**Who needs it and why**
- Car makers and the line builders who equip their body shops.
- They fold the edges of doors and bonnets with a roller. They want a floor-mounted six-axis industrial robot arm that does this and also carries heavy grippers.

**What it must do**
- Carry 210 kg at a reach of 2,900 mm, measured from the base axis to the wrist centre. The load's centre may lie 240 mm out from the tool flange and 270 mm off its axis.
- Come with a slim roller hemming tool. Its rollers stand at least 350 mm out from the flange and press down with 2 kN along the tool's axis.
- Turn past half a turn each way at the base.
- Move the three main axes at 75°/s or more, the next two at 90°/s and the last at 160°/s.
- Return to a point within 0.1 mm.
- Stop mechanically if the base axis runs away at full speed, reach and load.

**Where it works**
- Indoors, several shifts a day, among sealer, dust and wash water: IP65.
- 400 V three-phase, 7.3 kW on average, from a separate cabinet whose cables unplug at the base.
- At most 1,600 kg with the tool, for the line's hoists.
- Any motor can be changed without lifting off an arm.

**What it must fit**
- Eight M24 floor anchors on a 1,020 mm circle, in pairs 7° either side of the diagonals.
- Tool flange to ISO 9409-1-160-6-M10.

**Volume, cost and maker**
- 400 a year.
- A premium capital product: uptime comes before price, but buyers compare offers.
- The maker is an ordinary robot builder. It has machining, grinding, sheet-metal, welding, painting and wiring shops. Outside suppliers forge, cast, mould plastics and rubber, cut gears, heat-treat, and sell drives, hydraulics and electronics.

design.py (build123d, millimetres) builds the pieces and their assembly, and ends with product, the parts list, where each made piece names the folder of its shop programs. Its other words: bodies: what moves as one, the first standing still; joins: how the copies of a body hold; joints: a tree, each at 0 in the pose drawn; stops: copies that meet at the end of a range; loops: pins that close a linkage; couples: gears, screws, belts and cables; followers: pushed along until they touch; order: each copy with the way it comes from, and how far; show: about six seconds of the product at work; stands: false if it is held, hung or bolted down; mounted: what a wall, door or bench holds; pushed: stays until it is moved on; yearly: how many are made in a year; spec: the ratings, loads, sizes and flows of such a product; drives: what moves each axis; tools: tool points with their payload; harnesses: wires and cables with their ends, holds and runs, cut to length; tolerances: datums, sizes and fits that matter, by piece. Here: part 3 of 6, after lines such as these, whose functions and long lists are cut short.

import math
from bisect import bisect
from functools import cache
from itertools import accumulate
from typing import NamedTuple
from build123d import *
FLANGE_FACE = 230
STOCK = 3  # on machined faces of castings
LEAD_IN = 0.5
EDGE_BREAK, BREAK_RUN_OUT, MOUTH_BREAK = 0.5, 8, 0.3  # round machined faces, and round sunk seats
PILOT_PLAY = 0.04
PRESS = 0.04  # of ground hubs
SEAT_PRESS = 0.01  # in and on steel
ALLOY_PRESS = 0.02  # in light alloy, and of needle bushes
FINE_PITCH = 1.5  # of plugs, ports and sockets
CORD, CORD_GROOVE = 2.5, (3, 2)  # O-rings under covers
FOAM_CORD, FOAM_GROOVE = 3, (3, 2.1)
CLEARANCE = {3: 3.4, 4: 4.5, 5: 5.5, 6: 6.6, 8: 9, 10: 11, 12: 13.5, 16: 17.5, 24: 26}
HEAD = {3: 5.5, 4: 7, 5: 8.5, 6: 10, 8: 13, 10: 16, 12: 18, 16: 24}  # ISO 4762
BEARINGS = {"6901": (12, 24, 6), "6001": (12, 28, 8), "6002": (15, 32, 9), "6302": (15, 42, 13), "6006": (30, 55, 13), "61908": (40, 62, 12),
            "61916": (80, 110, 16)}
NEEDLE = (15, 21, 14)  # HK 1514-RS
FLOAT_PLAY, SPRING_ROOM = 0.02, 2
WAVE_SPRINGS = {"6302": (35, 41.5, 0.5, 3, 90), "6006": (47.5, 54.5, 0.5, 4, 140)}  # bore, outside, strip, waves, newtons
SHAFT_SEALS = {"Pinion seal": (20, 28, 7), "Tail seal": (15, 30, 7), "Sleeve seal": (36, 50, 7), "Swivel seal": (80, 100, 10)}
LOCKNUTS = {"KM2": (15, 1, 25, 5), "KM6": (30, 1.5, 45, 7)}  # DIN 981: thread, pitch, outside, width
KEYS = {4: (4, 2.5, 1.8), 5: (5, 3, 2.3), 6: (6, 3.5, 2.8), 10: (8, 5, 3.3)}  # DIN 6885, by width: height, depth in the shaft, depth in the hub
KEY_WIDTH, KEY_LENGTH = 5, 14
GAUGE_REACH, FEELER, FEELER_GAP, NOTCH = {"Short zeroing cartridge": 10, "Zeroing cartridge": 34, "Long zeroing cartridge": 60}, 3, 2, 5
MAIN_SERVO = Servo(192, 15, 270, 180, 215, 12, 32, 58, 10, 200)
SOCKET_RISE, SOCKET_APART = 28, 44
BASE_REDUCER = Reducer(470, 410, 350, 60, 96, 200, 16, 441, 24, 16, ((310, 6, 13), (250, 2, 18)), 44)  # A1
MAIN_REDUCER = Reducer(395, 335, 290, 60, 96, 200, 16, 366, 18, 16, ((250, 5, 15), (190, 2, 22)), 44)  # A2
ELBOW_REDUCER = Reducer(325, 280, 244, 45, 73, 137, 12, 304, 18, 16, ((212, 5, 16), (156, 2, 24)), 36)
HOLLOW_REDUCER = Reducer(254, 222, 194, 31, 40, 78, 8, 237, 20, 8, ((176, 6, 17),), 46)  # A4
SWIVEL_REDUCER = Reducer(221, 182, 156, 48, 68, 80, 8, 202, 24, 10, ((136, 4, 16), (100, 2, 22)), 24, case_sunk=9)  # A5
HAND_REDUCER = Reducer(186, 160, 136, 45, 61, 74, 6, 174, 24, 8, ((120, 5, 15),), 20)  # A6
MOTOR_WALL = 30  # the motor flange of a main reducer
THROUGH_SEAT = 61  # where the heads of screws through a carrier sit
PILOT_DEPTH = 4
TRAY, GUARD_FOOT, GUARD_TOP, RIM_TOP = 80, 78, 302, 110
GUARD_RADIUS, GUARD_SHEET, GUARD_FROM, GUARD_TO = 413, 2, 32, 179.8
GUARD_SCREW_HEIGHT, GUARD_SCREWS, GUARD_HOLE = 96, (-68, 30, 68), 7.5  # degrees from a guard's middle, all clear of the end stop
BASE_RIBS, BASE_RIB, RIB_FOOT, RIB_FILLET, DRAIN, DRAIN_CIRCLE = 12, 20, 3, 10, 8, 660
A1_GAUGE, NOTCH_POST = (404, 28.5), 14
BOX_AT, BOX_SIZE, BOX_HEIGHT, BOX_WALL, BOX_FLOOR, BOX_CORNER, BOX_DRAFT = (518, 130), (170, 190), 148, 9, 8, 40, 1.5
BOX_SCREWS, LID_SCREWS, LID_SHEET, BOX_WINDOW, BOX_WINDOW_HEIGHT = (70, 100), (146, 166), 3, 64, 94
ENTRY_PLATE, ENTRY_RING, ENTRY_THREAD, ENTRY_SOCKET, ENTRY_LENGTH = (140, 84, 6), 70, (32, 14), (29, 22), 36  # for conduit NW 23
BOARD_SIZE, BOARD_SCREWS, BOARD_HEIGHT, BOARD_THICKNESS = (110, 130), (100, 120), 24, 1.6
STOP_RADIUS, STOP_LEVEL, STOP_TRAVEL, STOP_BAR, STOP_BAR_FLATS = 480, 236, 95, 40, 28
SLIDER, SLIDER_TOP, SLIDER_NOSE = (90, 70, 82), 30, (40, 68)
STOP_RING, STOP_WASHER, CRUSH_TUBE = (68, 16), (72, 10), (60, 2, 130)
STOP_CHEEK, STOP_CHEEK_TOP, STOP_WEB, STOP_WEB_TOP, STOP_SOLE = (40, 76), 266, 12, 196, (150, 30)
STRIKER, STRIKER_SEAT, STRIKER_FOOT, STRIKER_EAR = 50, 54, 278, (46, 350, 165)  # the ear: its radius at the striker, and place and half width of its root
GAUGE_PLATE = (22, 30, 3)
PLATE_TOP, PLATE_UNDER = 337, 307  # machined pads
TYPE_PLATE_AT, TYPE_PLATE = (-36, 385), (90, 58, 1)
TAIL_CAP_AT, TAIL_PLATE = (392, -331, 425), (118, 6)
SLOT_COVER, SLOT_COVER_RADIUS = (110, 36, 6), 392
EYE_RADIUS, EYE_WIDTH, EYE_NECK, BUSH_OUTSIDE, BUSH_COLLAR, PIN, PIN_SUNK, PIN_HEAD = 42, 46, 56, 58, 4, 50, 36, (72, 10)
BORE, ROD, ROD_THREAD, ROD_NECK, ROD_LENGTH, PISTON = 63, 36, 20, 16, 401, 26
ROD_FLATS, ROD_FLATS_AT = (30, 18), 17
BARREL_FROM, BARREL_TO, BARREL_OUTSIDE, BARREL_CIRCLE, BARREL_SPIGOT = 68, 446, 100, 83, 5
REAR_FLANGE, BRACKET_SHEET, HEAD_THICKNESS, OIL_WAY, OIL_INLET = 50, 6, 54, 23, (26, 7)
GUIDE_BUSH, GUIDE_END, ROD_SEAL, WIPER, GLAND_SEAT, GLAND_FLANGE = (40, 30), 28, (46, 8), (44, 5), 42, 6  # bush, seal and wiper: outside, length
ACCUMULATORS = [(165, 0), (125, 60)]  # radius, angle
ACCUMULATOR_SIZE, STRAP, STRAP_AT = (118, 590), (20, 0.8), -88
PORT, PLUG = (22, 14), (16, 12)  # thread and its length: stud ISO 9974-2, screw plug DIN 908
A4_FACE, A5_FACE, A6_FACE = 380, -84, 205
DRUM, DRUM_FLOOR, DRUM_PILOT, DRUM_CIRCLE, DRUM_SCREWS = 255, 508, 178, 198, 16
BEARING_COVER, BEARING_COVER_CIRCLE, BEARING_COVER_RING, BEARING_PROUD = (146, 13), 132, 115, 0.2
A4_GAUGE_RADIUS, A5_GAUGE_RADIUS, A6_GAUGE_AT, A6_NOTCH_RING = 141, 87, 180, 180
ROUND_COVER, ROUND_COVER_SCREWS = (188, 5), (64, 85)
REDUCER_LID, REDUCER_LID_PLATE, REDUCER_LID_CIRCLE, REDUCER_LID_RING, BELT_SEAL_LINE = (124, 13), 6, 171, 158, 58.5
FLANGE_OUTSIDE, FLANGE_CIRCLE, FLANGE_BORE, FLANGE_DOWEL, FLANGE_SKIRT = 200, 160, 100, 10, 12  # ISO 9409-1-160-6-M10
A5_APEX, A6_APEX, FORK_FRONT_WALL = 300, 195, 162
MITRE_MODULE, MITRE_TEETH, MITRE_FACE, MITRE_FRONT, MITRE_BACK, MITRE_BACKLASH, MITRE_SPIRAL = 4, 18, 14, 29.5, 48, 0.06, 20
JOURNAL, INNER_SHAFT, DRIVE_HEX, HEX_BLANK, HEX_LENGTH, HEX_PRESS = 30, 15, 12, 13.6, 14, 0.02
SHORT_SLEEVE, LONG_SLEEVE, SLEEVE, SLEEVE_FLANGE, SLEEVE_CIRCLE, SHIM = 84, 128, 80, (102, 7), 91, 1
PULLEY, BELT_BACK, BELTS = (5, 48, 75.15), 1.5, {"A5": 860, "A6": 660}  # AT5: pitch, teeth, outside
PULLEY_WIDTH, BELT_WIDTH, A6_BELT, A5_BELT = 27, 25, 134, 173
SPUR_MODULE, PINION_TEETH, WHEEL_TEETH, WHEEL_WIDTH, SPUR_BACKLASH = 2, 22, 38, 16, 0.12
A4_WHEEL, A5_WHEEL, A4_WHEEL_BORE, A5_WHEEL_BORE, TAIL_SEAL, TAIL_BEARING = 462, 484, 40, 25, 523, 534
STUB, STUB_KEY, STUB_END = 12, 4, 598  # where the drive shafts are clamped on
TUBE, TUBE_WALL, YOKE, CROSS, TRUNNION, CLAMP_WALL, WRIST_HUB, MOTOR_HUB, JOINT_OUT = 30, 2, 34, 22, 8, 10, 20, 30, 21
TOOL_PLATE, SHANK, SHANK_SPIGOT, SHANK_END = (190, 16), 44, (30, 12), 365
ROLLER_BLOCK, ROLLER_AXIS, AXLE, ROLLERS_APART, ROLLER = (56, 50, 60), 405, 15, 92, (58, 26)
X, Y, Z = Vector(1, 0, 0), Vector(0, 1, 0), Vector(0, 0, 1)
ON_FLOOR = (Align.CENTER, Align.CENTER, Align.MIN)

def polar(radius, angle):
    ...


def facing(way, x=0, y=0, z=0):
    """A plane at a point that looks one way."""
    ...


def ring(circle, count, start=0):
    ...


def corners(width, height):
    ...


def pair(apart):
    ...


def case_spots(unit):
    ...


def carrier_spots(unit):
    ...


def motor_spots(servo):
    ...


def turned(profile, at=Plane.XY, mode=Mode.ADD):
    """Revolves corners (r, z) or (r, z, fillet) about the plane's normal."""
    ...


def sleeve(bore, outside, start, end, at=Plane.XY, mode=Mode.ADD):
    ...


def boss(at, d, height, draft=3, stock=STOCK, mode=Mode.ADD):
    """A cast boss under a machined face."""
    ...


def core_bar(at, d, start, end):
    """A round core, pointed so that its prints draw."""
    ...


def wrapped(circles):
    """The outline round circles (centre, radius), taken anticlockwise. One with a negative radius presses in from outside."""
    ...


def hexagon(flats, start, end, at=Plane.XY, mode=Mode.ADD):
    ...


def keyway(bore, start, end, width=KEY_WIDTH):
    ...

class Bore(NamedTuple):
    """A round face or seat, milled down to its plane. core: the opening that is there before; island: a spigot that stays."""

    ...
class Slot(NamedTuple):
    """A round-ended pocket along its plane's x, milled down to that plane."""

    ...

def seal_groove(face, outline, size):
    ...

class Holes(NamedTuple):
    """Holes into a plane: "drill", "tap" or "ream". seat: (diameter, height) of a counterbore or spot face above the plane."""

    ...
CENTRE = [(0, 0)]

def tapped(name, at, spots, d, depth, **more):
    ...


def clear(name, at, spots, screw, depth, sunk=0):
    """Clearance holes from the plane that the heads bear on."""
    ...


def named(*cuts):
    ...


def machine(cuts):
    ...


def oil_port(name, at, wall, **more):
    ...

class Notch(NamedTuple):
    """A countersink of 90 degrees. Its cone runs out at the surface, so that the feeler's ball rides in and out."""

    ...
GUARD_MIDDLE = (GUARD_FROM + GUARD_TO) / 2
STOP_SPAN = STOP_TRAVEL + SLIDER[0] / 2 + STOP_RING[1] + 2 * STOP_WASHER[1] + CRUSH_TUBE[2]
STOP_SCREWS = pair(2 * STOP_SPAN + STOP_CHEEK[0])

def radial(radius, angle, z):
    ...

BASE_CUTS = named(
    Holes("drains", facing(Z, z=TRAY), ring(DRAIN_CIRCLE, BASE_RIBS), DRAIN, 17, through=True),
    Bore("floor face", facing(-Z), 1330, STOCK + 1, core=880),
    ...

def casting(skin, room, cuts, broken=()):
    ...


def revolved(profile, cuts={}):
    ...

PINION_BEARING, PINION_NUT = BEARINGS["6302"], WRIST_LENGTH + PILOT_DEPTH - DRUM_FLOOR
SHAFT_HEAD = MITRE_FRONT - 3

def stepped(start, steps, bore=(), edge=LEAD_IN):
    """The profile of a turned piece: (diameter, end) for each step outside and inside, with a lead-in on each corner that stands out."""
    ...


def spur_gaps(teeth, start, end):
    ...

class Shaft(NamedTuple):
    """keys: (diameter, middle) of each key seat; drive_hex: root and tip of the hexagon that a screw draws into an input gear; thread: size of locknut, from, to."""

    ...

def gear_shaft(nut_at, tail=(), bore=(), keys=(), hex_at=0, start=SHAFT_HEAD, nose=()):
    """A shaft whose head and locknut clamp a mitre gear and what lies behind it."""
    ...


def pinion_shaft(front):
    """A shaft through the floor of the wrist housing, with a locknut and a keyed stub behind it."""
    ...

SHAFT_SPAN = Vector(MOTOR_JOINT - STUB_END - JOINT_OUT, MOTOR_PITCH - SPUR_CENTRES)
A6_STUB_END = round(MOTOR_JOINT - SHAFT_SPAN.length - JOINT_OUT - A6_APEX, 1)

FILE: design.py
NEEDLE_SEAT = (NEEDLE[1] - ALLOY_PRESS, SHAFT_HEAD + NEEDLE[2])
HOLLOW_END = A6_BELT + PULLEY_WIDTH + LOCKNUTS["KM6"][3] + 1
A5_TAIL, A6_TAIL, A6_INPUT = DRUM_FLOOR + BEARINGS["61908"][2] - A5_APEX, TAIL_BEARING - A6_APEX, A6_FACE - HAND_REDUCER.length + 1
PINION_FRONTS, PINION_WIDTH = {"A4 spur pinion": A4_WHEEL - DRUM_FLOOR - 1, "A5 spur pinion": A5_WHEEL - DRUM_FLOOR - 1}, WHEEL_WIDTH + 2
A6_NOSE, A6_SHOULDER = FORK_FRONT_WALL - A6_APEX - BEARINGS["6901"][2] - 1, A5_APEX - A6_APEX + SHAFT_HEAD - 3
CENTRE_SHOULDER, CENTRE_NUT = A5_FACE - 2, A5_BELT + PULLEY_WIDTH
SHAFTS = {
    "A5 input shaft": gear_shaft(SHORT_SLEEVE, [(28, A5_WHEEL - A5_APEX - 0.5), (A5_WHEEL_BORE, A5_TAIL)], [NEEDLE_SEAT, (16, A5_TAIL)],
                                 [(A5_WHEEL_BORE, A5_WHEEL - A5_APEX + 11)]),
    "A5 cross shaft": gear_shaft(A5_BELT + PULLEY_WIDTH, keys=[(JOURNAL, A5_BELT + 13)]),
    "A5 centre shaft": Shaft(stepped(CENTRE_SHOULDER - HEX_LENGTH, [(HEX_BLANK, CENTRE_SHOULDER), (INNER_SHAFT, A5_BELT - 3), (20, A5_BELT),
                                                                    (INNER_SHAFT, CENTRE_NUT + 6)]),
                             ((INNER_SHAFT, A5_BELT + 13),), (CENTRE_SHOULDER, CENTRE_SHOULDER - HEX_LENGTH), ("KM2", CENTRE_NUT + 6, CENTRE_NUT - 1)),
    "A6 input shaft": gear_shaft(MITRE_BACK, [(24, A6_SHOULDER), (INNER_SHAFT, A6_TAIL - SHIM), (STUB, A6_STUB_END)], keys=[(STUB, A6_STUB_END - WRIST_HUB / 2)],
                                 start=A6_NOSE, nose=[(12 + SEAT_PRESS, A6_NOSE + 6), (14.5, A6_NOSE + 10), (22, SHAFT_HEAD)]),
    "A6 cross shaft": gear_shaft(A6_BELT + PULLEY_WIDTH, bore=[NEEDLE_SEAT, (16, HOLLOW_END - NEEDLE[2]), (NEEDLE_SEAT[0], HOLLOW_END)], keys=[(JOURNAL, A6_BELT + 13)]),
    "A6 pinion shaft": gear_shaft(SHORT_SLEEVE, [(18, A6_INPUT)], hex_at=A6_INPUT),
    **{name: pinion_shaft(front) for name, front in PINION_FRONTS.items()},
}
WHEEL_RIM = (SPUR_MODULE * (WHEEL_TEETH + 2), WHEEL_WIDTH)
A5_WHEEL_HUB = (BEARINGS["61908"][0] + SEAT_PRESS, A5_APEX + A5_TAIL - A5_WHEEL)
WHEEL_BORES = {"A4 spur wheel": (A4_WHEEL_BORE, WHEEL_WIDTH), "A5 spur wheel": (A5_WHEEL_BORE, A5_WHEEL_HUB[1])}
WHEEL_BLANKS = {name: stepped(0, steps, [WHEEL_BORES[name]]) for name, steps in zip(WHEEL_BORES, ([WHEEL_RIM], [WHEEL_RIM, (45, DRUM_FLOOR - A5_WHEEL), A5_WHEEL_HUB]))}


def make_shaft(name):
    with BuildPart() as shaft:
        SHAFTS[name].build()
    return shaft.part


def make_spur_pinion(name):
    with BuildPart() as pinion:
        SHAFTS[name].build()
        spur_gaps(PINION_TEETH, PINION_FRONTS[name], PINION_FRONTS[name] + PINION_WIDTH)
    return pinion.part


def make_spur_wheel(name):
    bore, length = WHEEL_BORES[name]
    with BuildPart() as wheel:
        turned(WHEEL_BLANKS[name])
        spur_gaps(WHEEL_TEETH, 0, WHEEL_WIDTH)
        keyway(bore, 0, length)
    return wheel.part


# A long sleeve parts the bath from the belts: by a shaft seal behind its first bearing, and by O-rings outside.
# On A5's axis the first O-ring lies under the swivel's bearing, and keeps its sliding inner ring from creeping.
SLEEVE_SHOULDER, SLEEVE_RING, SLEEVE_RINGS_AT = MITRE_BACK + BEARINGS["6006"][2], 75, (79, 113)
SLEEVE_GROOVES = [(SLEEVE - 4, z - 1.6, z + 1.6) for z in SLEEVE_RINGS_AT]


def sleeve_profile(length):
    (_, outside, width), (_, seal, seal_width) = BEARINGS["6006"], SHAFT_SEALS["Sleeve seal"]
    return stepped(MITRE_BACK, [(SLEEVE - 0.02, length - SLEEVE_FLANGE[1]), (SLEEVE_FLANGE[0] - PILOT_PLAY, length)],
                   [(outside - SEAT_PRESS, SLEEVE_SHOULDER), *[(seal, SLEEVE_SHOULDER + 1 + seal_width)] * (length == LONG_SLEEVE),
                    (47, length - width - SPRING_ROOM), (outside + FLOAT_PLAY, length)])


def sleeve_cuts(length):
    return named(clear("screws", facing(Z, z=length), ring(SLEEVE_CIRCLE, 4, 45), 5, SLEEVE_FLANGE[1]))


def make_bearing_sleeve(length):
    with BuildPart() as housing:
        turned(sleeve_profile(length))
        for d, start, end in SLEEVE_GROOVES * (length == LONG_SLEEVE):
            sleeve(d, SLEEVE, start, end, mode=Mode.SUBTRACT)
        machine(sleeve_cuts(length))
    return housing.part


def make_sleeve_shim():
    """Chosen in steps of 0.05 about this thickness, it sets the mitre gear's mounting distance."""
    with BuildPart() as shim:
        with BuildSketch():
            Circle(SLEEVE_FLANGE[0] / 2)
            Circle(SLEEVE / 2 + 0.3, mode=Mode.SUBTRACT)
            with Locations(*ring(SLEEVE_CIRCLE, 4, 45)):
                Circle(CLEARANCE[5] / 2, mode=Mode.SUBTRACT)
        extrude(amount=SHIM)
    return shim.part


def spacer_profile(shaft, outside, length):
    return stepped(0, [(outside, length)], [(shaft + 0.1, length)], 0.3)


SPACERS = {"Short spacer": spacer_profile(JOURNAL, 37, SHORT_SLEEVE - MITRE_BACK - 26), "Idler post": spacer_profile(8.9, 22, A5_BELT - A6_BELT),
           "Long spacer": spacer_profile(JOURNAL, SHAFT_SEALS["Sleeve seal"][0], LONG_SLEEVE - MITRE_BACK - 26),
           "Pinion spacer": spacer_profile(INNER_SHAFT, SHAFT_SEALS["Pinion seal"][0], PINION_NUT - 2 * PINION_BEARING[2]),
           "Tail spacer": spacer_profile(STUB, 17, A6_STUB_END - WRIST_HUB - A6_TAIL - BEARINGS["6001"][2]),
           "Axle spacer": spacer_profile(AXLE, 20, (ROLLERS_APART - ROLLER_BLOCK[0]) / 2), "Roller spacer": spacer_profile(AXLE, 20, ROLLER[1] - 18)}


def make_spacer(name):
    return revolved(SPACERS[name])


# ================================================================ Covers and tool flange
# The lid keeps the grease in the A5 reducer, and its skirt covers the case screws
LID_SKIRT = (SWIVEL_REDUCER.spigot / 2 + 0.1, SWIVEL_REDUCER.flange_to + 0.5 - SWIVEL_REDUCER.length)
REDUCER_LID_PROFILE = [(0, 0), (LID_SKIRT[0], 0), LID_SKIRT, (SWIVEL_REDUCER.outside / 2, LID_SKIRT[1]), (SWIVEL_REDUCER.outside / 2, REDUCER_LID_PLATE, 10),
                       (REDUCER_LID[0] / 2, REDUCER_LID_PLATE), (REDUCER_LID[0] / 2, REDUCER_LID[1], 1), (0, REDUCER_LID[1])]
REDUCER_LID_CUTS = named(clear("screws", facing(Z, z=REDUCER_LID_PLATE), ring(REDUCER_LID_CIRCLE, 6), 5, REDUCER_LID_PLATE),
                         tapped("cover screws", facing(Z, z=REDUCER_LID[1]), corners(*ROUND_COVER_SCREWS), 5, 8.5),
                         seal_groove(facing(-Z), Circle((REDUCER_LID_RING + CORD) / 2), CORD_GROOVE))
# This one clamps the outer ring of the swivel's bearing, and carries the seal of the swivel's bath
BEARING_COVER_PROFILE = stepped(0, [(BEARING_COVER[0] - 0.15, BEARING_COVER[1])],
                                [(SHAFT_SEALS["Swivel seal"][1], SHAFT_SEALS["Swivel seal"][2] + 1), (SLEEVE + 4, BEARING_COVER[1])])
BEARING_COVER_CUTS = named(clear("screws", facing(Z, z=7), ring(BEARING_COVER_CIRCLE, 6), 5, 7, sunk=BEARING_COVER[1] - 7),
                           seal_groove(facing(-Z), Circle((BEARING_COVER_RING + CORD) / 2), (4, CORD_GROOVE[1] - BEARING_PROUD)))
# This one closes the oil room of A3, with a shaft seal round the input gear
OIL_LID, OIL_LID_CIRCLE, OIL_LID_RING, SHAFT_SEAL = (276, 12), 266, 250, (50, 68, 8)
OIL_LID_PROFILE = stepped(-3, [(ELBOW_REDUCER.carrier - 0.1, 0), OIL_LID], [(56, OIL_LID[1] - SHAFT_SEAL[2]), (SHAFT_SEAL[1], OIL_LID[1])])
OIL_LID_CUTS = named(clear("screws", facing(Z, z=OIL_LID[1]), ring(OIL_LID_CIRCLE, 8), 5, OIL_LID[1]),
                     seal_groove(facing(-Z), Circle((OIL_LID_RING + CORD) / 2), CORD_GROOVE))
COVER_SKIRT = (ROUND_COVER[0] / 2 - 3.5, REDUCER_LID_PLATE + 0.5 - REDUCER_LID[1])
ROUND_COVER_PROFILE = [(0, 0), (COVER_SKIRT[0], 0), COVER_SKIRT, (ROUND_COVER[0] / 2, COVER_SKIRT[1]), (ROUND_COVER[0] / 2, ROUND_COVER[1], 9), (0, ROUND_COVER[1])]
ROUND_COVER_CUTS = named(clear("screws", facing(Z, z=ROUND_COVER[1]), corners(*ROUND_COVER_SCREWS), 5, ROUND_COVER[1]))
DRUM_CAP_PROFILE = [(4.5, 0), (40, 0), (40, 5), (32, 12), (10, 14), (4.5, 14)]
TAIL_CAP_PROFILE = [(4.5, 0), (44, 0), (44, 20), (42, 22), (36, 22), (33, 6), (4.5, 6)]
FLANGE_THICKNESS = FLANGE_FACE - A6_FACE
FLANGE_PROFILE = stepped(A6_GAUGE_AT - A6_FACE - NOTCH, [(A6_NOTCH_RING, -FLANGE_SKIRT), (FLANGE_OUTSIDE - 6, 6), (FLANGE_OUTSIDE, FLANGE_THICKNESS)],
                         [(HAND_REDUCER.spigot + 12, -PILOT_DEPTH), (HAND_REDUCER.carrier, 0), (80, FLANGE_THICKNESS - 8), (FLANGE_BORE, FLANGE_THICKNESS)])
TOOL_SCREWS = ring(FLANGE_CIRCLE, 6, 30)
FLANGE_CUTS = named(
    clear("carrier screws", facing(Z, z=10), carrier_spots(HAND_REDUCER), 8, 10, sunk=FLANGE_THICKNESS - 10),
    tapped("tool screws", facing(Z, z=FLANGE_THICKNESS), TOOL_SCREWS, 10, FLANGE_THICKNESS + PILOT_DEPTH, through=True),
    Holes("dowel", facing(Z, z=FLANGE_THICKNESS), ring(FLANGE_CIRCLE, 1), FLANGE_DOWEL, 12, "ream"),
    Notch("A6 notch", facing(Y, 0, A6_NOTCH_RING / 2, A6_GAUGE_AT - A6_FACE)),
)


def make_reducer_lid():
    return revolved(REDUCER_LID_PROFILE, REDUCER_LID_CUTS)


def make_bearing_cover():
    return revolved(BEARING_COVER_PROFILE, BEARING_COVER_CUTS)


def make_oil_lid():
    return revolved(OIL_LID_PROFILE, OIL_LID_CUTS)


def make_round_cover():
    return revolved(ROUND_COVER_PROFILE, ROUND_COVER_CUTS)


def make_drum_cap():
    return revolved(DRUM_CAP_PROFILE)


def make_tail_cap():
    return revolved(TAIL_CAP_PROFILE)


def make_tool_flange():
    return revolved(FLANGE_PROFILE, FLANGE_CUTS)


# ================================================================ Hemming tool
TOOL_PLATE_PROFILE = stepped(-6, [(FLANGE_BORE - PILOT_PLAY, 0), TOOL_PLATE], [(SHANK_SPIGOT[0], TOOL_PLATE[1])])
TOOL_PLATE_CUTS = named(clear("screws", facing(Z, z=TOOL_PLATE[1]), TOOL_SCREWS, 10, TOOL_PLATE[1]),
                        Holes("dowel", facing(-Z), ring(FLANGE_CIRCLE, 1), FLANGE_DOWEL + 0.1, 10))
SHANK_PROFILE = stepped(TOOL_PLATE[1] - SHANK_SPIGOT[1],
                        [(SHANK_SPIGOT[0] - 0.1, TOOL_PLATE[1]), (SHANK, SHANK_END), (SHANK_SPIGOT[0] - 0.1, SHANK_END + SHANK_SPIGOT[1])])
BLOCK_CUTS = named(Bore("shank seat", facing(-Z, z=SHANK_SPIGOT[1] + 1), SHANK_SPIGOT[0], SHANK_SPIGOT[1] + 1, fit=True),
                   Holes("axle", facing(X, ROLLER_BLOCK[0] / 2, 0, ROLLER_AXIS - SHANK_END), CENTRE, AXLE, ROLLER_BLOCK[0], "ream", True))
AXLE_NUT = ROLLERS_APART / 2 + ROLLER[1]
AXLE_PROFILE = stepped(-AXLE_NUT - 7, [(AXLE, AXLE_NUT + 7)])
ROLLER_SEAT, ROLLER_SEAT_DEPTH = BEARINGS["6002"][1] - SEAT_PRESS, BEARINGS["6002"][2]
ROLLER_HALF = [(14, ROLLER_SEAT_DEPTH), (ROLLER_SEAT / 2, ROLLER_SEAT_DEPTH), (ROLLER_SEAT / 2, LEAD_IN), (ROLLER_SEAT / 2 + LEAD_IN, 0), (ROLLER[0] / 2, 0, 2)]
ROLLER_PROFILE = ROLLER_HALF + [(r, ROLLER[1] - z, *radius) for r, z, *radius in ROLLER_HALF[::-1]]


def make_tool_plate():
    return revolved(TOOL_PLATE_PROFILE, TOOL_PLATE_CUTS)


def make_tool_shank():
    return revolved(SHANK_PROFILE)


def roller_block_outline():
    with BuildSketch() as outline:
        RectangleRounded(*ROLLER_BLOCK[:2], 8)
    return outline.sketch


def make_roller_block():
    with BuildPart() as block:
        extrude(roller_block_outline(), ROLLER_BLOCK[2])
        machine(BLOCK_CUTS)
    return block.part


def make_roller_axle():
    return revolved(AXLE_PROFILE)


def make_hemming_roller():
    return revolved(ROLLER_PROFILE)


# ================================================================ Counterbalancer
SEAL_SQUEEZED, HEAD_SEAL_RECESS, NECK_RING, PISTON_SEAL = 2.4, 70.2, 25, 7
REAR_SCREWS = [polar(BARREL_CIRCLE / 2, angle) for angle in (60, 120, 240, 300)]
HEAD_SCREWS = ring(BARREL_CIRCLE, 6, 30)
ACCUMULATOR_SPOTS = [polar(*place) for place in ACCUMULATORS]
BARREL_PROFILE = stepped(BARREL_FROM, [(BARREL_OUTSIDE, BARREL_TO)], [(BORE, BARREL_TO - SEAL_SQUEEZED), (HEAD_SEAL_RECESS, BARREL_TO)])
BARREL_CUTS = named(tapped("rear screws", facing(-Z, z=BARREL_FROM), REAR_SCREWS, 10, 20), tapped("head screws", facing(Z, z=BARREL_TO), HEAD_SCREWS, 10, 20))
ROD_STUD, ROD_RELIEF = 25, 5
ROD_PROFILE = stepped(-ROD_STUD, [(ROD_THREAD, -ROD_RELIEF), (ROD_NECK, 0), (ROD - 0.06, ROD_LENGTH), (ROD_NECK, ROD_LENGTH + ROD_RELIEF),
                                  (ROD_THREAD, ROD_LENGTH + ROD_STUD)], edge=1.5)
# Diameter, from, to: the grooves of the U-seal and, on its oil side, of the guide ring
PISTON_GROOVES = [(BORE - 10, 4, 11.3), (BORE - 3.1, 15, 23)]
PISTON_PROFILE = stepped(0, [(BORE - 0.5, PISTON)], [(ROD_THREAD, PISTON)])
# A ring under the rod's shoulder keeps the oil out of the piston's thread.
PISTON_CUTS = named(seal_groove(facing(Z, z=PISTON), Circle((NECK_RING + CORD) / 2), CORD_GROOVE), Holes("spanner holes", facing(-Z), ring(40, 4), 6, 8))
# Piston and eye are tightened to 200 N m, which is 50 kN, against two flats that never reach the rod's seal.
ROD_CUTS = named(*[Slot(f"flat {k + 1}", Plane(way * ROD_FLATS[0] / 2 + Z * ROD_FLATS_AT, Y, way), ROD, ROD_FLATS[1], 4) for k, way in enumerate((X, -X))])
PIN_SHOULDER = EYE_WIDTH + 2 * BUSH_COLLAR + 0.3
PIN_PROFILE = stepped(-PIN_SUNK, [(PIN - 0.05, PIN_SHOULDER), (PIN_HEAD[0], PIN_SHOULDER + PIN_HEAD[1])], [(CLEARANCE[12], PIN_SHOULDER + PIN_HEAD[1])], 1)
# Grease goes from a nipple in the pin's head to the gap between the two bushes.
PIN_TOP = facing(Z, 17, 0, PIN_SHOULDER + PIN_HEAD[1])
PIN_CUTS = named(Holes("grease way", PIN_TOP, CENTRE, 5, 40), tapped("nipple", PIN_TOP, CENTRE, 6, 8, through=True),
                 Holes("grease outlet", facing(X, PIN / 2, 0, EYE_WIDTH / 2 + BUSH_COLLAR), CENTRE, 3, 7, through=True))
# Pressing closes the bore by 0.05, which leaves 0.08 of play on the pin.
BUSH_PROFILE = stepped(1, [(BUSH_OUTSIDE + 0.06, EYE_WIDTH / 2), (70, EYE_WIDTH / 2 + BUSH_COLLAR - 0.1)], [(PIN + 0.08, EYE_WIDTH / 2 + BUSH_COLLAR - 0.1)])

EYE_BORE = Bore("bush seat", facing(Y, y=-EYE_WIDTH / 2 - 1), BUSH_OUTSIDE, EYE_WIDTH + 1, fit=True)
ROD_EYE_CUTS = named(EYE_BORE, tapped("rod", facing(-Z, z=-EYE_NECK), CENTRE, ROD_THREAD, 31, through=True),
                     tapped("set screw", facing(Y, 0, EYE_WIDTH / 2, 12 - EYE_NECK), CENTRE, 5, 14))
REAR_FACE, VENTS = BARREL_FROM - BRACKET_SHEET, ring(54, 2, 90)
REAR_EYE_CUTS = named(
    Bore("far side", facing(Y, y=EYE_WIDTH / 2), 2 * EYE_RADIUS + 4, STOCK + 1, core=46),
    EYE_BORE._replace(core=50),
    Bore("near side", facing(-Y, y=-EYE_WIDTH / 2), 2 * EYE_RADIUS + 4, STOCK + 1, core=46),
    Bore("spigot end", facing(Z, z=BARREL_FROM + BARREL_SPIGOT), 76, 5),
    Bore("barrel face", facing(Z, z=REAR_FACE), BARREL_OUTSIDE + 8, 16, island=BORE - PILOT_PLAY),
    Holes("vent", facing(Z, z=BARREL_FROM + BARREL_SPIGOT), VENTS, 4, 29, through=True),
    tapped("breathers", facing(-Z, z=REAR_FLANGE - 3), VENTS, 5, 8),
    clear("screws", facing(-Z, z=REAR_FLANGE), REAR_SCREWS, 10, REAR_FACE - REAR_FLANGE, sunk=5),
)
HEAD_TIP = 26
HEAD_CUTS = named(
    Holes("clamp holes", facing(Z, z=HEAD_THICKNESS), [(78, 52), (116, 30)], DRAIN, HEAD_THICKNESS, through=True),
    Bore("spigot end", facing(-Z, z=-BARREL_SPIGOT), 76, STOCK + 1, core=26),
    Bore("spigot", facing(-Z), 112, BARREL_SPIGOT, island=BORE - PILOT_PLAY),
    Bore("guide seat", facing(-Z, z=GUIDE_END), GUIDE_BUSH[0], GUIDE_END + BARREL_SPIGOT, core=26, fit=True),
    Bore("gland seat", facing(Z, z=GLAND_SEAT), 136, HEAD_THICKNESS - GLAND_SEAT + 1, core=26),
    Bore("seal groove", facing(Z, z=GUIDE_END + 3), ROD_SEAL[0], GLAND_SEAT - GUIDE_END - 3, core=26, fit=True),
    Bore("rod way", facing(Z, z=GUIDE_END - 0.5), ROD + 1, 3.5, core=26),
    Holes("oil inlets", facing(-Z, z=-BARREL_SPIGOT), [polar(OIL_INLET[0], -angle) for _, angle in ACCUMULATORS], OIL_INLET[1], OIL_WAY + BARREL_SPIGOT + 2),
    tapped("burst disc", facing(Z, 100, 0, HEAD_THICKNESS - 2), CENTRE, PLUG[0], 22, seat=(25, 3), fine=True),
    tapped("ports", facing(-Z), [(u, -v) for u, v in ACCUMULATOR_SPOTS], PORT[0], PORT[1] + 3, seat=(50, STOCK + 1), fine=True),
    clear("screws", facing(Z, z=GLAND_SEAT), HEAD_SCREWS, 10, GLAND_SEAT),
    *[cut for k, (radius, angle) in enumerate(ACCUMULATORS) for cut in (
        Holes(f"oil way {k}", radial(radius + HEAD_TIP - 3, angle, OIL_WAY), CENTRE, PLUG[0] - FINE_PITCH, radius + HEAD_TIP - 3 - OIL_INLET[0], seat=(22, 4)),
        tapped(f"plug {k}", radial(radius + HEAD_TIP - 3, angle, OIL_WAY), CENTRE, PLUG[0], PLUG[1] + 4, through=True, fine=True))],
)
# The gland closes the rod seal's groove and carries the wiper.
GLAND_PROFILE = stepped(-2, [(ROD_SEAL[0] - PILOT_PLAY, 0), (BARREL_OUTSIDE, GLAND_FLANGE), (60, 12)], [(ROD + 0.3, 12 - WIPER[1]), (WIPER[0], 12)], 0.3)
GLAND_CUTS = named(clear("screws", facing(Z, z=GLAND_FLANGE), HEAD_SCREWS, 10, GLAND_FLANGE))


def make_gland():
    return revolved(GLAND_PROFILE, GLAND_CUTS)


def make_balancer_barrel():
    return revolved(BARREL_PROFILE, BARREL_CUTS)


def make_piston_rod():
    return revolved(ROD_PROFILE, ROD_CUTS)


def make_piston():
    with BuildPart() as piston:
        turned(PISTON_PROFILE)
        for d, start, end in PISTON_GROOVES:
            sleeve(d, BORE, start, end, mode=Mode.SUBTRACT)
        machine(PISTON_CUTS)
    return piston.part


def make_pivot_pin():
    return revolved(PIN_PROFILE, PIN_CUTS)


def make_pivot_bush():
    return revolved(BUSH_PROFILE)


def rod_eye_outline():
    with BuildSketch(facing(-Y, y=EYE_WIDTH / 2)) as outline:
        Circle(EYE_RADIUS)
        Rectangle(46, EYE_NECK, align=(Align.CENTER, Align.MAX))
        fillet(outline.vertices().filter_by_position(Axis.Y, -EYE_RADIUS, -1), 12)
    return outline.sketch


def make_rod_eye():
    with BuildPart() as eye:
        extrude(rod_eye_outline(), EYE_WIDTH, dir=-Y)
        machine(ROD_EYE_CUTS)
    return eye.part


@cache
def rear_eye_skin():
    with BuildPart() as skin:
        side = EYE_WIDTH / 2 + 2
        turned([(0, -side), (EYE_RADIUS - 1, -side), (EYE_RADIUS, 0), (EYE_RADIUS - 1, side), (0, side)], facing(Y))
        turned([(0, 33), (22, 34), (22, REAR_FLANGE - 3, 3), (52, REAR_FLANGE - 2), (52, REAR_FACE + 2), (34, REAR_FACE + 3),
                (34, BARREL_FROM + BARREL_SPIGOT + STOCK), (0, BARREL_FROM + BARREL_SPIGOT + STOCK)])
    return skin.part


def rear_eye_room():
    with BuildPart() as room:
        core_bar(facing(Y), BUSH_OUTSIDE - 2 * STOCK, -EYE_WIDTH, EYE_WIDTH)
    return room.part


def make_rear_eye():
    return casting(rear_eye_skin(), rear_eye_room(), REAR_EYE_CUTS)


def trefoil(middle, tip):
    """The outline round the barrel and both accumulators."""
    return wrapped([(Vector(), middle), *((Vector(spot), tip) for spot in ACCUMULATOR_SPOTS)])


@cache
def head_skin():
    with BuildPart() as skin:
        with BuildSketch(Plane.XY.offset(2)):
            add(trefoil(BARREL_OUTSIDE / 2 + 5, HEAD_TIP))
        extrude(amount=HEAD_THICKNESS - 2, taper=1.2)
        boss(facing(-Z), BARREL_OUTSIDE + 2, 4)
        boss(HEAD_CUTS["spigot end"].at, BORE + 2 * STOCK, BARREL_SPIGOT)
        for place in HEAD_CUTS["ports"].places():
            boss(Plane(place), 46, 4)
    return skin.part


def head_room():
    with BuildPart() as room:
        core_bar(Plane.XY, ROD - 8, -40, HEAD_THICKNESS + 30)
    return room.part


def make_balancer_head():
    return casting(head_skin(), head_room(), HEAD_CUTS)


# ================================================================ Sheet pieces
def make_accumulator_bracket():
    with BuildPart() as bracket:
        with BuildSketch():
            add(trefoil(BARREL_OUTSIDE / 2 + 6, ACCUMULATOR_SIZE[0] / 2 + 9))
            Circle(BORE / 2 + 0.25, mode=Mode.SUBTRACT)
            with Locations(*ACCUMULATOR_SPOTS):
                Circle(ACCUMULATOR_SIZE[0] / 2 + 0.4, mode=Mode.SUBTRACT)
            with Locations(*REAR_SCREWS):
                Circle(CLEARANCE[10] / 2, mode=Mode.SUBTRACT)
        extrude(amount=BRACKET_SHEET)
    return bracket.part


def make_cable_guard():
    with BuildPart() as guard:
        with BuildSketch(Plane((0, 0, GUARD_FOOT), (*polar(1, GUARD_FROM - GUARD_MIDDLE), 0), (*polar(1, GUARD_FROM - GUARD_MIDDLE - 90), 0))):
            with Locations((GUARD_RADIUS, 0)):
                Rectangle(GUARD_SHEET, GUARD_TOP - GUARD_FOOT, align=Align.MIN)
        revolve(axis=Axis.Z, revolution_arc=GUARD_TO - GUARD_FROM)
        fillet(guard.faces().filter_by(GeomType.CYLINDER).edges(), EDGE_BREAK)
        for angle in GUARD_SCREWS:
            sleeve(0, GUARD_HOLE, -2, 4, radial(GUARD_RADIUS, angle, GUARD_SCREW_HEIGHT), Mode.SUBTRACT)
    return guard.part


def make_slot_cover():
    with BuildPart() as cover:
        with BuildSketch():
            SlotCenterToCenter(*SLOT_COVER[:2])
            with Locations(*pair(SLOT_COVER[0])):
                Circle(CLEARANCE[8] / 2, mode=Mode.SUBTRACT)
        extrude(amount=SLOT_COVER[2])
    return cover.part


def make_gauge_plate():
    with BuildPart() as plate:
        with BuildSketch():
            SlotCenterToCenter(*GAUGE_PLATE[:2])
            Circle(CLEARANCE[8] / 2, mode=Mode.SUBTRACT)
        extrude(amount=GAUGE_PLATE[2])
    return plate.part


def make_type_plate(size=TYPE_PLATE):
    with BuildPart() as plate:
        with BuildSketch():
            RectangleRounded(*size[:2], 3)
        extrude(amount=size[2])
    return plate.part


def make_tail_plate():
    with BuildPart() as plate:
        with BuildSketch() as outline:
            Rectangle(TAIL_PLATE[0], TAIL_PLATE[0] + 10)
            fillet(outline.vertices().group_by(Axis.Y)[0], 44)
            fillet(outline.vertices().group_by(Axis.Y)[-1], 10)
            Circle(CLEARANCE[8] / 2, mode=Mode.SUBTRACT)
        extrude(amount=TAIL_PLATE[1])
    return plate.part


# ================================================================ End stop and notch of A1
STOP_BAR_END = STOP_SPAN + STOP_CHEEK[0]
STOP_BAR_CUTS = named(
    *[Slot(f"flat {k + 1}", Plane(way * STOP_BAR_FLATS / 2 + Z * z, X, way), STOP_BAR, STOP_CHEEK[0] + 4, 7)
      for k, (way, z) in enumerate((way, z) for way in (Y, -Y) for z, _ in STOP_SCREWS)],
    clear("screws", Plane(Y * STOP_BAR_FLATS / 2, Z, Y), STOP_SCREWS, 12, STOP_BAR_FLATS))
# The slider's groove straddles the base's web, which keeps its nose upright.
SLIDER_GROOVE = STOP_WEB_TOP + 3 - STOP_LEVEL
SLIDER_CUTS = named(Bore("bore", facing(X, -SLIDER[0] / 2 - 1), STOP_BAR + 0.3, SLIDER[0] + 1, fit=True),
                    Slot("groove", facing(-Z, z=SLIDER_GROOVE), SLIDER[0], STOP_WEB + 7, SLIDER_GROOVE + SLIDER[2] - SLIDER_TOP))
# The striker is chilled, and dropped into its seat.
STRIKER_PROFILE = stepped(STRIKER_FOOT, [(STRIKER, PLATE_UNDER), (STRIKER_SEAT + 0.08, PLATE_TOP), (STRIKER_SEAT + 8, PLATE_TOP + 4)], edge=1)
STOP_WASHER_PROFILE = stepped(0, [STOP_WASHER, (CRUSH_TUBE[0] - 2 * CRUSH_TUBE[1] - 0.4, STOP_WASHER[1] + 4)], [(STOP_BAR + 0.2, STOP_WASHER[1] + 4)])
# Four holes start the first fold, so that it takes little more force than the others.
CRUSH_TUBE_CUTS = named(*[Holes(f"hole {k + 1}", radial(CRUSH_TUBE[0] / 2, 90 * k, 16), CENTRE, 12, 4, through=True) for k in range(4)])
POST_HEIGHT = PLATE_TOP - GAUGE_REACH["Zeroing cartridge"] - FEELER_GAP - BASE_CUTS["notch post"].at.origin.Z
POST_STUD, POST_RELIEF = (8, 14), (6, -3, 0)
POST_PROFILE = stepped(-POST_STUD[1], [(POST_STUD[0], POST_RELIEF[1]), POST_RELIEF[::2], (NOTCH_POST, POST_HEIGHT)], edge=0.6)
POST_CUTS = named(Notch("A1 notch", facing(Z, z=POST_HEIGHT)), Holes("tommy hole", facing(X, NOTCH_POST / 2, 0, 40), CENTRE, 5, NOTCH_POST, through=True))


def slider_outline():
    with BuildSketch(facing(-Y, y=SLIDER[1] / 2)) as outline:
        with Locations((0, SLIDER_TOP)):
            Rectangle(SLIDER[0], SLIDER[2], align=(Align.CENTER, Align.MAX))
        Rectangle(*SLIDER_NOSE, align=(Align.CENTER, Align.MIN))
        fillet(outline.vertices().sort_by_distance((0, SLIDER_TOP, 0))[:2], 11)
    return outline.sketch


def make_trailing_stop():
    with BuildPart() as slider:
        extrude(slider_outline(), SLIDER[1], dir=-Y)
        machine(SLIDER_CUTS)
    return slider.part


def make_stop_bar():
    with BuildPart() as bar:
        Cylinder(STOP_BAR / 2, 2 * STOP_BAR_END)
        machine(STOP_BAR_CUTS)
    return bar.part


def make_striker():
    return revolved(STRIKER_PROFILE)


def make_stop_washer():
    return revolved(STOP_WASHER_PROFILE)


def make_crush_tube():
    outside, wall, length = CRUSH_TUBE
    with BuildPart() as tube:
        sleeve(outside - 2 * wall, outside, 0, length)
        machine(CRUSH_TUBE_CUTS)
    return tube.part


def make_notch_post():
    return revolved(POST_PROFILE, POST_CUTS)


# ================================================================ Connector boxes and board
SOCKET_AT = facing(X, BOX_SIZE[0] / 2 - 4, 0, BOX_WINDOW_HEIGHT)
ENTRY_AT = facing(-X, 4 - BOX_SIZE[0] / 2, 0, BOX_WINDOW_HEIGHT)
MOTOR_SOCKET, MOTOR_SOCKET_SCREWS = (90, 40), (120, 50)
BOX_CUTS = (
    Slot("foot", Plane((0, 0, 0), Y, -Z), 40, 230, STOCK + 1),
    Slot("rim", Plane((0, 0, BOX_HEIGHT), Y, Z), 40, 240, STOCK + 1),
    seal_groove(facing(Z, z=BOX_HEIGHT), RectangleRounded(BOX_SIZE[0] - BOX_WALL, BOX_SIZE[1] - BOX_WALL, BOX_CORNER + BOX_WALL / 2), FOAM_GROOVE),
    tapped("lid screws", facing(Z, z=BOX_HEIGHT), corners(*LID_SCREWS), 5, 12),
    clear("floor screws", facing(-Z), corners(*BOX_SCREWS), 6, BOX_FLOOR),
    Slot("entry face", ENTRY_AT, 140, ENTRY_PLATE[1] + 4, 5),
    Bore("window", ENTRY_AT.offset(-13), BOX_WINDOW, 13),
    seal_groove(ENTRY_AT, Circle((ENTRY_RING + CORD) / 2), CORD_GROOVE)._replace(name="entry groove"),
    tapped("entry screws", ENTRY_AT, corners(*MOTOR_SOCKET_SCREWS), 5, 12),
)
MOTOR_BOX_CUTS = named(*BOX_CUTS, Slot("socket face", SOCKET_AT, 140, 70, 5), Slot("socket hole", SOCKET_AT.offset(-18), *MOTOR_SOCKET, 18),
                       tapped("socket screws", SOCKET_AT, corners(*MOTOR_SOCKET_SCREWS), 5, 9),
                       tapped("posts", facing(Z, z=BOARD_HEIGHT), corners(*BOARD_SCREWS)[2:3], 4, 12))
RESOLVER_BOX_CUTS = named(*BOX_CUTS, tapped("socket", SOCKET_AT, CENTRE, 20, 12, through=True, seat=(36, 5), fine=True),
                          tapped("posts", facing(Z, z=BOARD_HEIGHT), corners(*BOARD_SCREWS), 4, 12))


@cache
def box_skin():
    with BuildPart() as skin:
        with BuildSketch(facing(-Z, z=BOX_HEIGHT + STOCK)):
            RectangleRounded(*BOX_SIZE, 16)
        extrude(amount=BOX_HEIGHT + 2 * STOCK, taper=BOX_DRAFT)
    return skin.part


@cache
def box_room():
    with BuildPart() as room:
        with BuildSketch(facing(-Z, z=BOX_HEIGHT + STOCK)):
            RectangleRounded(BOX_SIZE[0] - 2 * BOX_WALL - 8, BOX_SIZE[1] - 2 * BOX_WALL, BOX_CORNER)
        extrude(amount=BOX_HEIGHT + STOCK - BOX_FLOOR, taper=BOX_DRAFT)
        for x, y in corners(2 * SOCKET_AT.origin.X - 24, MOTOR_SOCKET_SCREWS[0]):  # ribs that keep the screw holes of socket and entry blind
            sleeve(0, 12, 0, BOX_HEIGHT + STOCK, facing(Z, x, y), Mode.SUBTRACT)
        for x, y in corners(*BOARD_SCREWS):
            boss(facing(Z, x, y, BOARD_HEIGHT), 9, BOARD_HEIGHT, draft=6, stock=0, mode=Mode.SUBTRACT)
    return room.part


def make_motor_connector_box():
    return casting(box_skin(), box_room(), MOTOR_BOX_CUTS)


def make_resolver_box():
    return casting(box_skin(), box_room(), RESOLVER_BOX_CUTS)


def drilled_panel(size, radius, screws, hole, thickness):
    with BuildPart() as panel:
        with BuildSketch():
            RectangleRounded(*size, radius)
            with Locations(*corners(*screws)):
                Circle(hole / 2, mode=Mode.SUBTRACT)
        extrude(amount=thickness)
    return panel.part


def make_box_lid():
    return drilled_panel(BOX_SIZE, 16, LID_SCREWS, 6, LID_SHEET)


def make_entry_plate():
    """It comes with the cable set, whose plugs pass the box's window."""
    with BuildPart() as plate:
        add(drilled_panel(ENTRY_PLATE[:2], 8, MOTOR_SOCKET_SCREWS, 6, ENTRY_PLATE[2]))
        Hole(ENTRY_THREAD[0] / 2 + 0.15)
    return plate.part


def make_resolver_board():
    return drilled_panel(BOARD_SIZE, 2, BOARD_SCREWS, 4.3, BOARD_THICKNESS)


# ================================================================ Bought units and standard parts
def servo_sockets(servo):
    """Mouths of the power and the resolver socket (M23); they look toward the flange."""
    return [facing(-Z, servo.side / 2 + SOCKET_RISE, side * SOCKET_APART / 2, servo.socket_mouth) for side in (-1, 1)]


@cache
def make_servo_stator(servo):
    side, length = servo.side, servo.length
    with BuildPart() as stator:
        with BuildSketch():
            RectangleRounded(side, side, side / 16)
        extrude(amount=servo.flange)
        # Bearing shield, lamination stack, brake housing, resolver cap
        for start, end, size, cut in ((0, 0.16, 1, 0.2), (0.16, 0.58, 0.97, 0.2), (0.58, 0.86, 1, 0.2), (0.86, 0.98, 0.88, 0.22)):
            with BuildSketch(Plane.XY.offset(start * length)) as outline:
                Rectangle(size * side, size * side)
                chamfer(outline.vertices(), cut * side)
            extrude(amount=(end - start) * length)
        chamfer(stator.faces().sort_by(Axis.Z)[-1].edges(), side / 24)
        sleeve(0, side / 4, 0.9 * length, length)
        hexagon(side / 10, length - 6, length, mode=Mode.SUBTRACT)
        turned(stepped(-PILOT_DEPTH, [(servo.spigot - PILOT_PLAY, 1)]))
        clear("screws", Plane.XY.offset(servo.flange), motor_spots(servo), servo.screw, servo.flange)._replace(seat=(HEAD[servo.screw] + 7, length)).cut()
        for mouth in servo_sockets(servo):
            sleeve(0, 26, -34, 0, mouth)
            with Locations(mouth.origin + Z * 19):
                Box(SOCKET_RISE + side / 8, 24, 26, align=(Align.MAX, Align.CENTER, Align.CENTER))
        turned(rotor_profile(servo, 0.04, 0.8), mode=Mode.SUBTRACT)
    return stator.part


def rotor_profile(servo, play=0, gap=0):
    """Shaft, magnets, brake disc and resolver."""
    r = servo.shaft / 2 + play
    points = [(0, -servo.shaft_length), (r - 1, -servo.shaft_length), (r, 1 - servo.shaft_length)]
    for start, end, size in ((0.18, 0.56, 0.27), (0.68, 0.72, 0.33), (0.84, 0.9, 0.14)):
        start, end, size = start * servo.length - gap, end * servo.length + gap, size * servo.side + gap
        points += [(r, start), (size, start), (size, end), (r, end)]
    return points[:-1] + [(0, points[-1][1])]


def make_servo_rotor(servo):
    with BuildPart() as rotor:
        turned(rotor_profile(servo))
        with Locations((0, 0, 3 - servo.shaft_length)):
            Box(servo.shaft / 2 + KEYS[servo.key][0] - KEYS[servo.key][1], servo.key - 0.02, servo.shaft_length - 15, align=(Align.MIN, Align.CENTER, Align.MIN))
    return rotor.part


def case_holes(unit, motor=False, cover=None, filler=False):
    """cover: the screw holes of a lid."""
    back = Plane.XY.offset(unit.length)
    heads = facing(Z, z=unit.flange_to - unit.case_sunk) if unit.case_sunk else facing(-Z, z=unit.flange_from)
    return named(clear("screws", heads, case_spots(unit), unit.case_screw, unit.flange_to - unit.flange_from - unit.case_sunk, unit.case_sunk),
                 *[tapped("motor", back, motor_spots(MAIN_SERVO), 12, 23)] * motor, *([tapped("cover", back, cover.spots, 5, 12)] if cover else []),
                 *[oil_port("filler", facing(Z, 0, 140, unit.length), MOTOR_WALL + 1)] * filler)


def carrier_holes(unit, through=False):
    if through:
        return clear("screws", Plane.XY.offset(THROUGH_SEAT), carrier_spots(unit), unit.carrier_screw, THROUGH_SEAT, sunk=20)
    return tapped("screws", facing(-Z), carrier_spots(unit), unit.carrier_screw, 2.2 * unit.carrier_screw)


def gear_length(unit):
    return unit.length - {BASE_REDUCER: MOTOR_WALL + 2, MAIN_REDUCER: MOTOR_WALL + 2, ELBOW_REDUCER: 5}.get(unit, 1)


def sun_steps(unit, end, play=0):
    """The input gear, with the collar that its bearing in the carrier holds."""
    return [(unit.sun + play, round(0.68 * gear_length(unit)) - play), (unit.sun + 8 + play, round(0.78 * gear_length(unit)) + play), (unit.sun + play, end)]


def make_reducer_case(unit, **holes):
    with BuildPart() as case:
        spigot, deep = unit.spigot - PILOT_PLAY, gear_length(unit)
        bore = [(unit.carrier + 0.1, 0.3 * deep), (unit.carrier + 8, 0.6 * deep)]
        bore += [(unit.carrier + 0.1, deep + 1), (MAIN_SERVO.spigot, unit.length)] if "motor" in holes else [(unit.carrier + 0.1, unit.length)]
        turned(stepped(PILOT_DEPTH + 2, [(spigot, unit.flange_from), (unit.outside, unit.flange_to), (spigot, unit.length)], bore))
        with BuildSketch(Plane.XY.offset(0.3 * deep)):  # ring pins
            with PolarLocations(unit.carrier / 2 + 4.5, 40):
                Circle(3.5)
        extrude(amount=0.3 * deep)
        machine(case_holes(unit, **holes))
    return case.part


@cache
def make_reducer_carrier(unit, through=False):
    """Two flanges joined by three posts, with the cranks and both discs between them, and the cranks' gears sunk in the back of the second."""
    r, deep = (unit.carrier - PILOT_PLAY) / 2, gear_length(unit)
    crank = (r + unit.sun / 2) / 2 - 2
    with BuildPart() as carrier:
        turned(stepped(0, [(2 * r, 0.28 * deep)]))
        sleeve(0, 2 * r, 0.62 * deep, deep)
        with Locations((0, 0, 0.86 * deep)), PolarLocations(crank, 3, 60):
            Cylinder(crank - unit.sun / 2 + 1.5, deep, align=ON_FLOOR, mode=Mode.SUBTRACT)
        for start, throw in ((0.31, 0.7), (0.46, -0.7)):
            with BuildSketch(facing(Z, throw, 0, start * deep)):
                Circle(r - 1)
                with PolarLocations(0.62 * r, 3):
                    Ellipse(0.27 * r, 0.33 * r, mode=Mode.SUBTRACT)
            extrude(amount=0.13 * deep)
        with BuildSketch(Plane.XY.offset(0.2 * deep)):
            with PolarLocations(0.62 * r, 3):
                Ellipse(0.23 * r, 0.29 * r)
        extrude(amount=0.5 * deep)
        with Locations((0, 0, 0.2 * deep)), PolarLocations(crank, 3, 60):
            Cylinder(0.15 * r, 0.79 * deep, align=ON_FLOOR)
        with Locations((0, 0, 0.89 * deep)), PolarLocations(crank, 3, 60):
            Cylinder(crank - unit.sun / 2 - 0.5, 0.09 * deep, align=ON_FLOOR)
        turned(stepped(-1, sun_steps(unit, deep + 1, 0.06)), mode=Mode.SUBTRACT)
        if unit is HOLLOW_REDUCER:
            sleeve(0, SLEEVE_FLANGE[0], 0, 14, mode=Mode.SUBTRACT)
        carrier_holes(unit, through).cut()
    return carrier.part


def make_input_gear(unit, motor_at):
    """Its keyed hub takes the shaft of a motor whose flange lies motor_at from the output face."""
    with BuildPart() as gear:
        hub = motor_at - MAIN_SERVO.shaft_length - 2
        turned(stepped(0.5 * unit.length, [*sun_steps(unit, gear_length(unit) + 2), (SHAFT_SEAL[0], motor_at - 8)]))
        sleeve(0, MAIN_SERVO.shaft, hub, motor_at, mode=Mode.SUBTRACT)
        keyway(MAIN_SERVO.shaft, hub, motor_at, MAIN_SERVO.key)
    return gear.part


def make_hollow_input_gear():
    with BuildPart() as gear:
        seat = A4_WHEEL - A4_FACE
        turned(stepped(16, [*sun_steps(HOLLOW_REDUCER, seat), (A4_WHEEL_BORE + PRESS, seat + WHEEL_WIDTH)], [(31, seat + WHEEL_WIDTH)]))
        with Locations((A4_WHEEL_BORE / 2, 0, seat + WHEEL_WIDTH / 2)):
            Box(4, KEY_WIDTH - 0.02, KEY_LENGTH)
    return gear.part


INPUT_SCREWS = {"A5": clear("screw", facing(Z, z=66), CENTRE, 6, 60, sunk=14), "A6": clear("screw", facing(-Z, z=11), CENTRE, 6, 60, sunk=8)}


def make_hand_input_gear(axis, unit):
    """That of A5 has a bearing in the carrier, and holds its shaft along the axis; that of A6 is carried by its shaft."""
    end = unit.length - 1
    with BuildPart() as gear:
        if axis == "A5":
            turned(stepped(2, sun_steps(unit, end)))
            hexagon(DRIVE_HEX, 0, HEX_LENGTH + 3, mode=Mode.SUBTRACT)
        else:
            turned(stepped(5, [(unit.sun, end)]))
            hexagon(DRIVE_HEX, end - HEX_LENGTH - 1, end, mode=Mode.SUBTRACT)
        INPUT_SCREWS[axis].cut()
    return gear.part


def clamp_screw(bore):
    at = facing(-Y, -bore / 2 - 4.5, -4.5, 8)
    return named(clear("screw", at, CENTRE, 5, 4.5, sunk=14), tapped("thread", at.offset(-5), CENTRE, 5, 16, through=True))


def make_shaft_hub(bore, length, key):
    """A slit, keyed hub."""
    centre = length + JOINT_OUT
    with BuildPart() as hub:
        turned(stepped(0, [(bore + 2 * CLAMP_WALL, length + 6), (13, centre)]))
        with Locations((0, 0, centre)):
            Sphere(CROSS / 2)
            Cylinder(TRUNNION / 2, YOKE - 2, rotation=(90, 0, 0))
        turned([(0, 0), (bore / 2 + 1, 0), (bore / 2, 1), (bore / 2, length + 1), (0, length + 1)], mode=Mode.SUBTRACT)
        keyway(bore, 0, length + 1, key)
        Box(bore + CLAMP_WALL, 1, length + 1, align=(Align.MAX, Align.CENTER, Align.MIN), mode=Mode.SUBTRACT)
        machine(clamp_screw(bore))
    return hub.part


def make_drive_shaft():
    """From joint to joint."""
    with BuildPart() as shaft:
        sleeve(TUBE - 2 * TUBE_WALL, TUBE, 16, SHAFT_SPAN.length - 16)
        sleeve(TUBE - 1, YOKE - 1, 16, 120)
        for end in (Plane.XY, facing(-Z, z=SHAFT_SPAN.length)):
            turned([(CROSS / 2 + 0.05, -7), (YOKE / 2, -7), (YOKE / 2, 18), (0, 18), (0, CROSS / 2 + 0.1), (CROSS / 2 + 0.05, CROSS / 2 + 0.1)], end)
            with Locations(end):
                Box(TRUNNION + 0.16, 2 * YOKE, 14, mode=Mode.SUBTRACT)
    return shaft.part


def make_bearing_ring(size, outer, balls=False):
    bore, outside, width = BEARINGS[size]
    race = round(bore + 0.32 * (outside - bore), 1)
    with BuildPart() as half:
        turned(stepped(0, [(outside if outer else race, width)], [(race + 0.6 if outer else bore, width)], 0.3))
        if balls:
            with Locations((0, 0, width / 2)):
                Torus(race / 2 + 1, width / 4 + 0.03 * outer, mode=Mode.SUBTRACT if outer else Mode.ADD)
    return half.part


def make_wave_spring(size):
    """Drawn 0.2 into its seat and into the bearing."""
    bore, outside, strip, waves, _ = WAVE_SPRINGS[size]
    middle = (SPRING_ROOM - strip) / 2
    rims = [Edge.make_spline([Vector(*polar(d / 2, k * 45 / waves), middle + polar(middle + 0.2, k * 45)[0]) for k in range(8 * waves)], periodic=True)
            for d in (bore, outside)]
    with BuildPart() as spring:
        add(Solid.extrude(Face.make_surface_from_curves(*rims), Z * strip))
    return spring.part


def make_locknut(size):
    thread, _, outside, width = LOCKNUTS[size]
    with BuildPart() as nut:
        turned([(thread / 2, 0), (0.42 * outside, 0), (outside / 2, 2), (outside / 2, width), (thread / 2, width)])
        with PolarLocations(outside / 2, 4):
            Box(4, 5, 3 * width, mode=Mode.SUBTRACT)
    return nut.part


def make_key(width=KEY_WIDTH):
    with BuildPart() as key:
        with BuildSketch():
            SlotOverall(KEY_LENGTH - 0.1, width)
        extrude(amount=KEYS[width][0])
    return key.part


def make_ring(bore, outside, width, edge=0.2):
    return revolved(stepped(0, [(outside, width)], [(bore, width)], edge))


def make_pulley(bore, hub=0, flanged=False):
    """Of each pair the driving one guides the belt."""
    pitch, teeth, outside = PULLEY
    with BuildPart() as pulley:
        rim = ((PULLEY_WIDTH - BELT_WIDTH) / 2 - 0.2) * flanged
        steps = [(outside + 5, rim), (outside, PULLEY_WIDTH - rim), (outside + 5, PULLEY_WIDTH)] if flanged else [(outside, PULLEY_WIDTH)]
        turned(stepped(-hub, [(37, 0)] * bool(hub) + steps, [(bore, PULLEY_WIDTH)], 0.2))
        with Locations((0, 0, PULLEY_WIDTH / 2)), PolarLocations(outside / 2, teeth):
            Box(0.46 * pitch, 0.54 * pitch, PULLEY_WIDTH - 2 * rim, mode=Mode.SUBTRACT)
        keyway(bore, -hub, PULLEY_WIDTH)
    return pulley.part
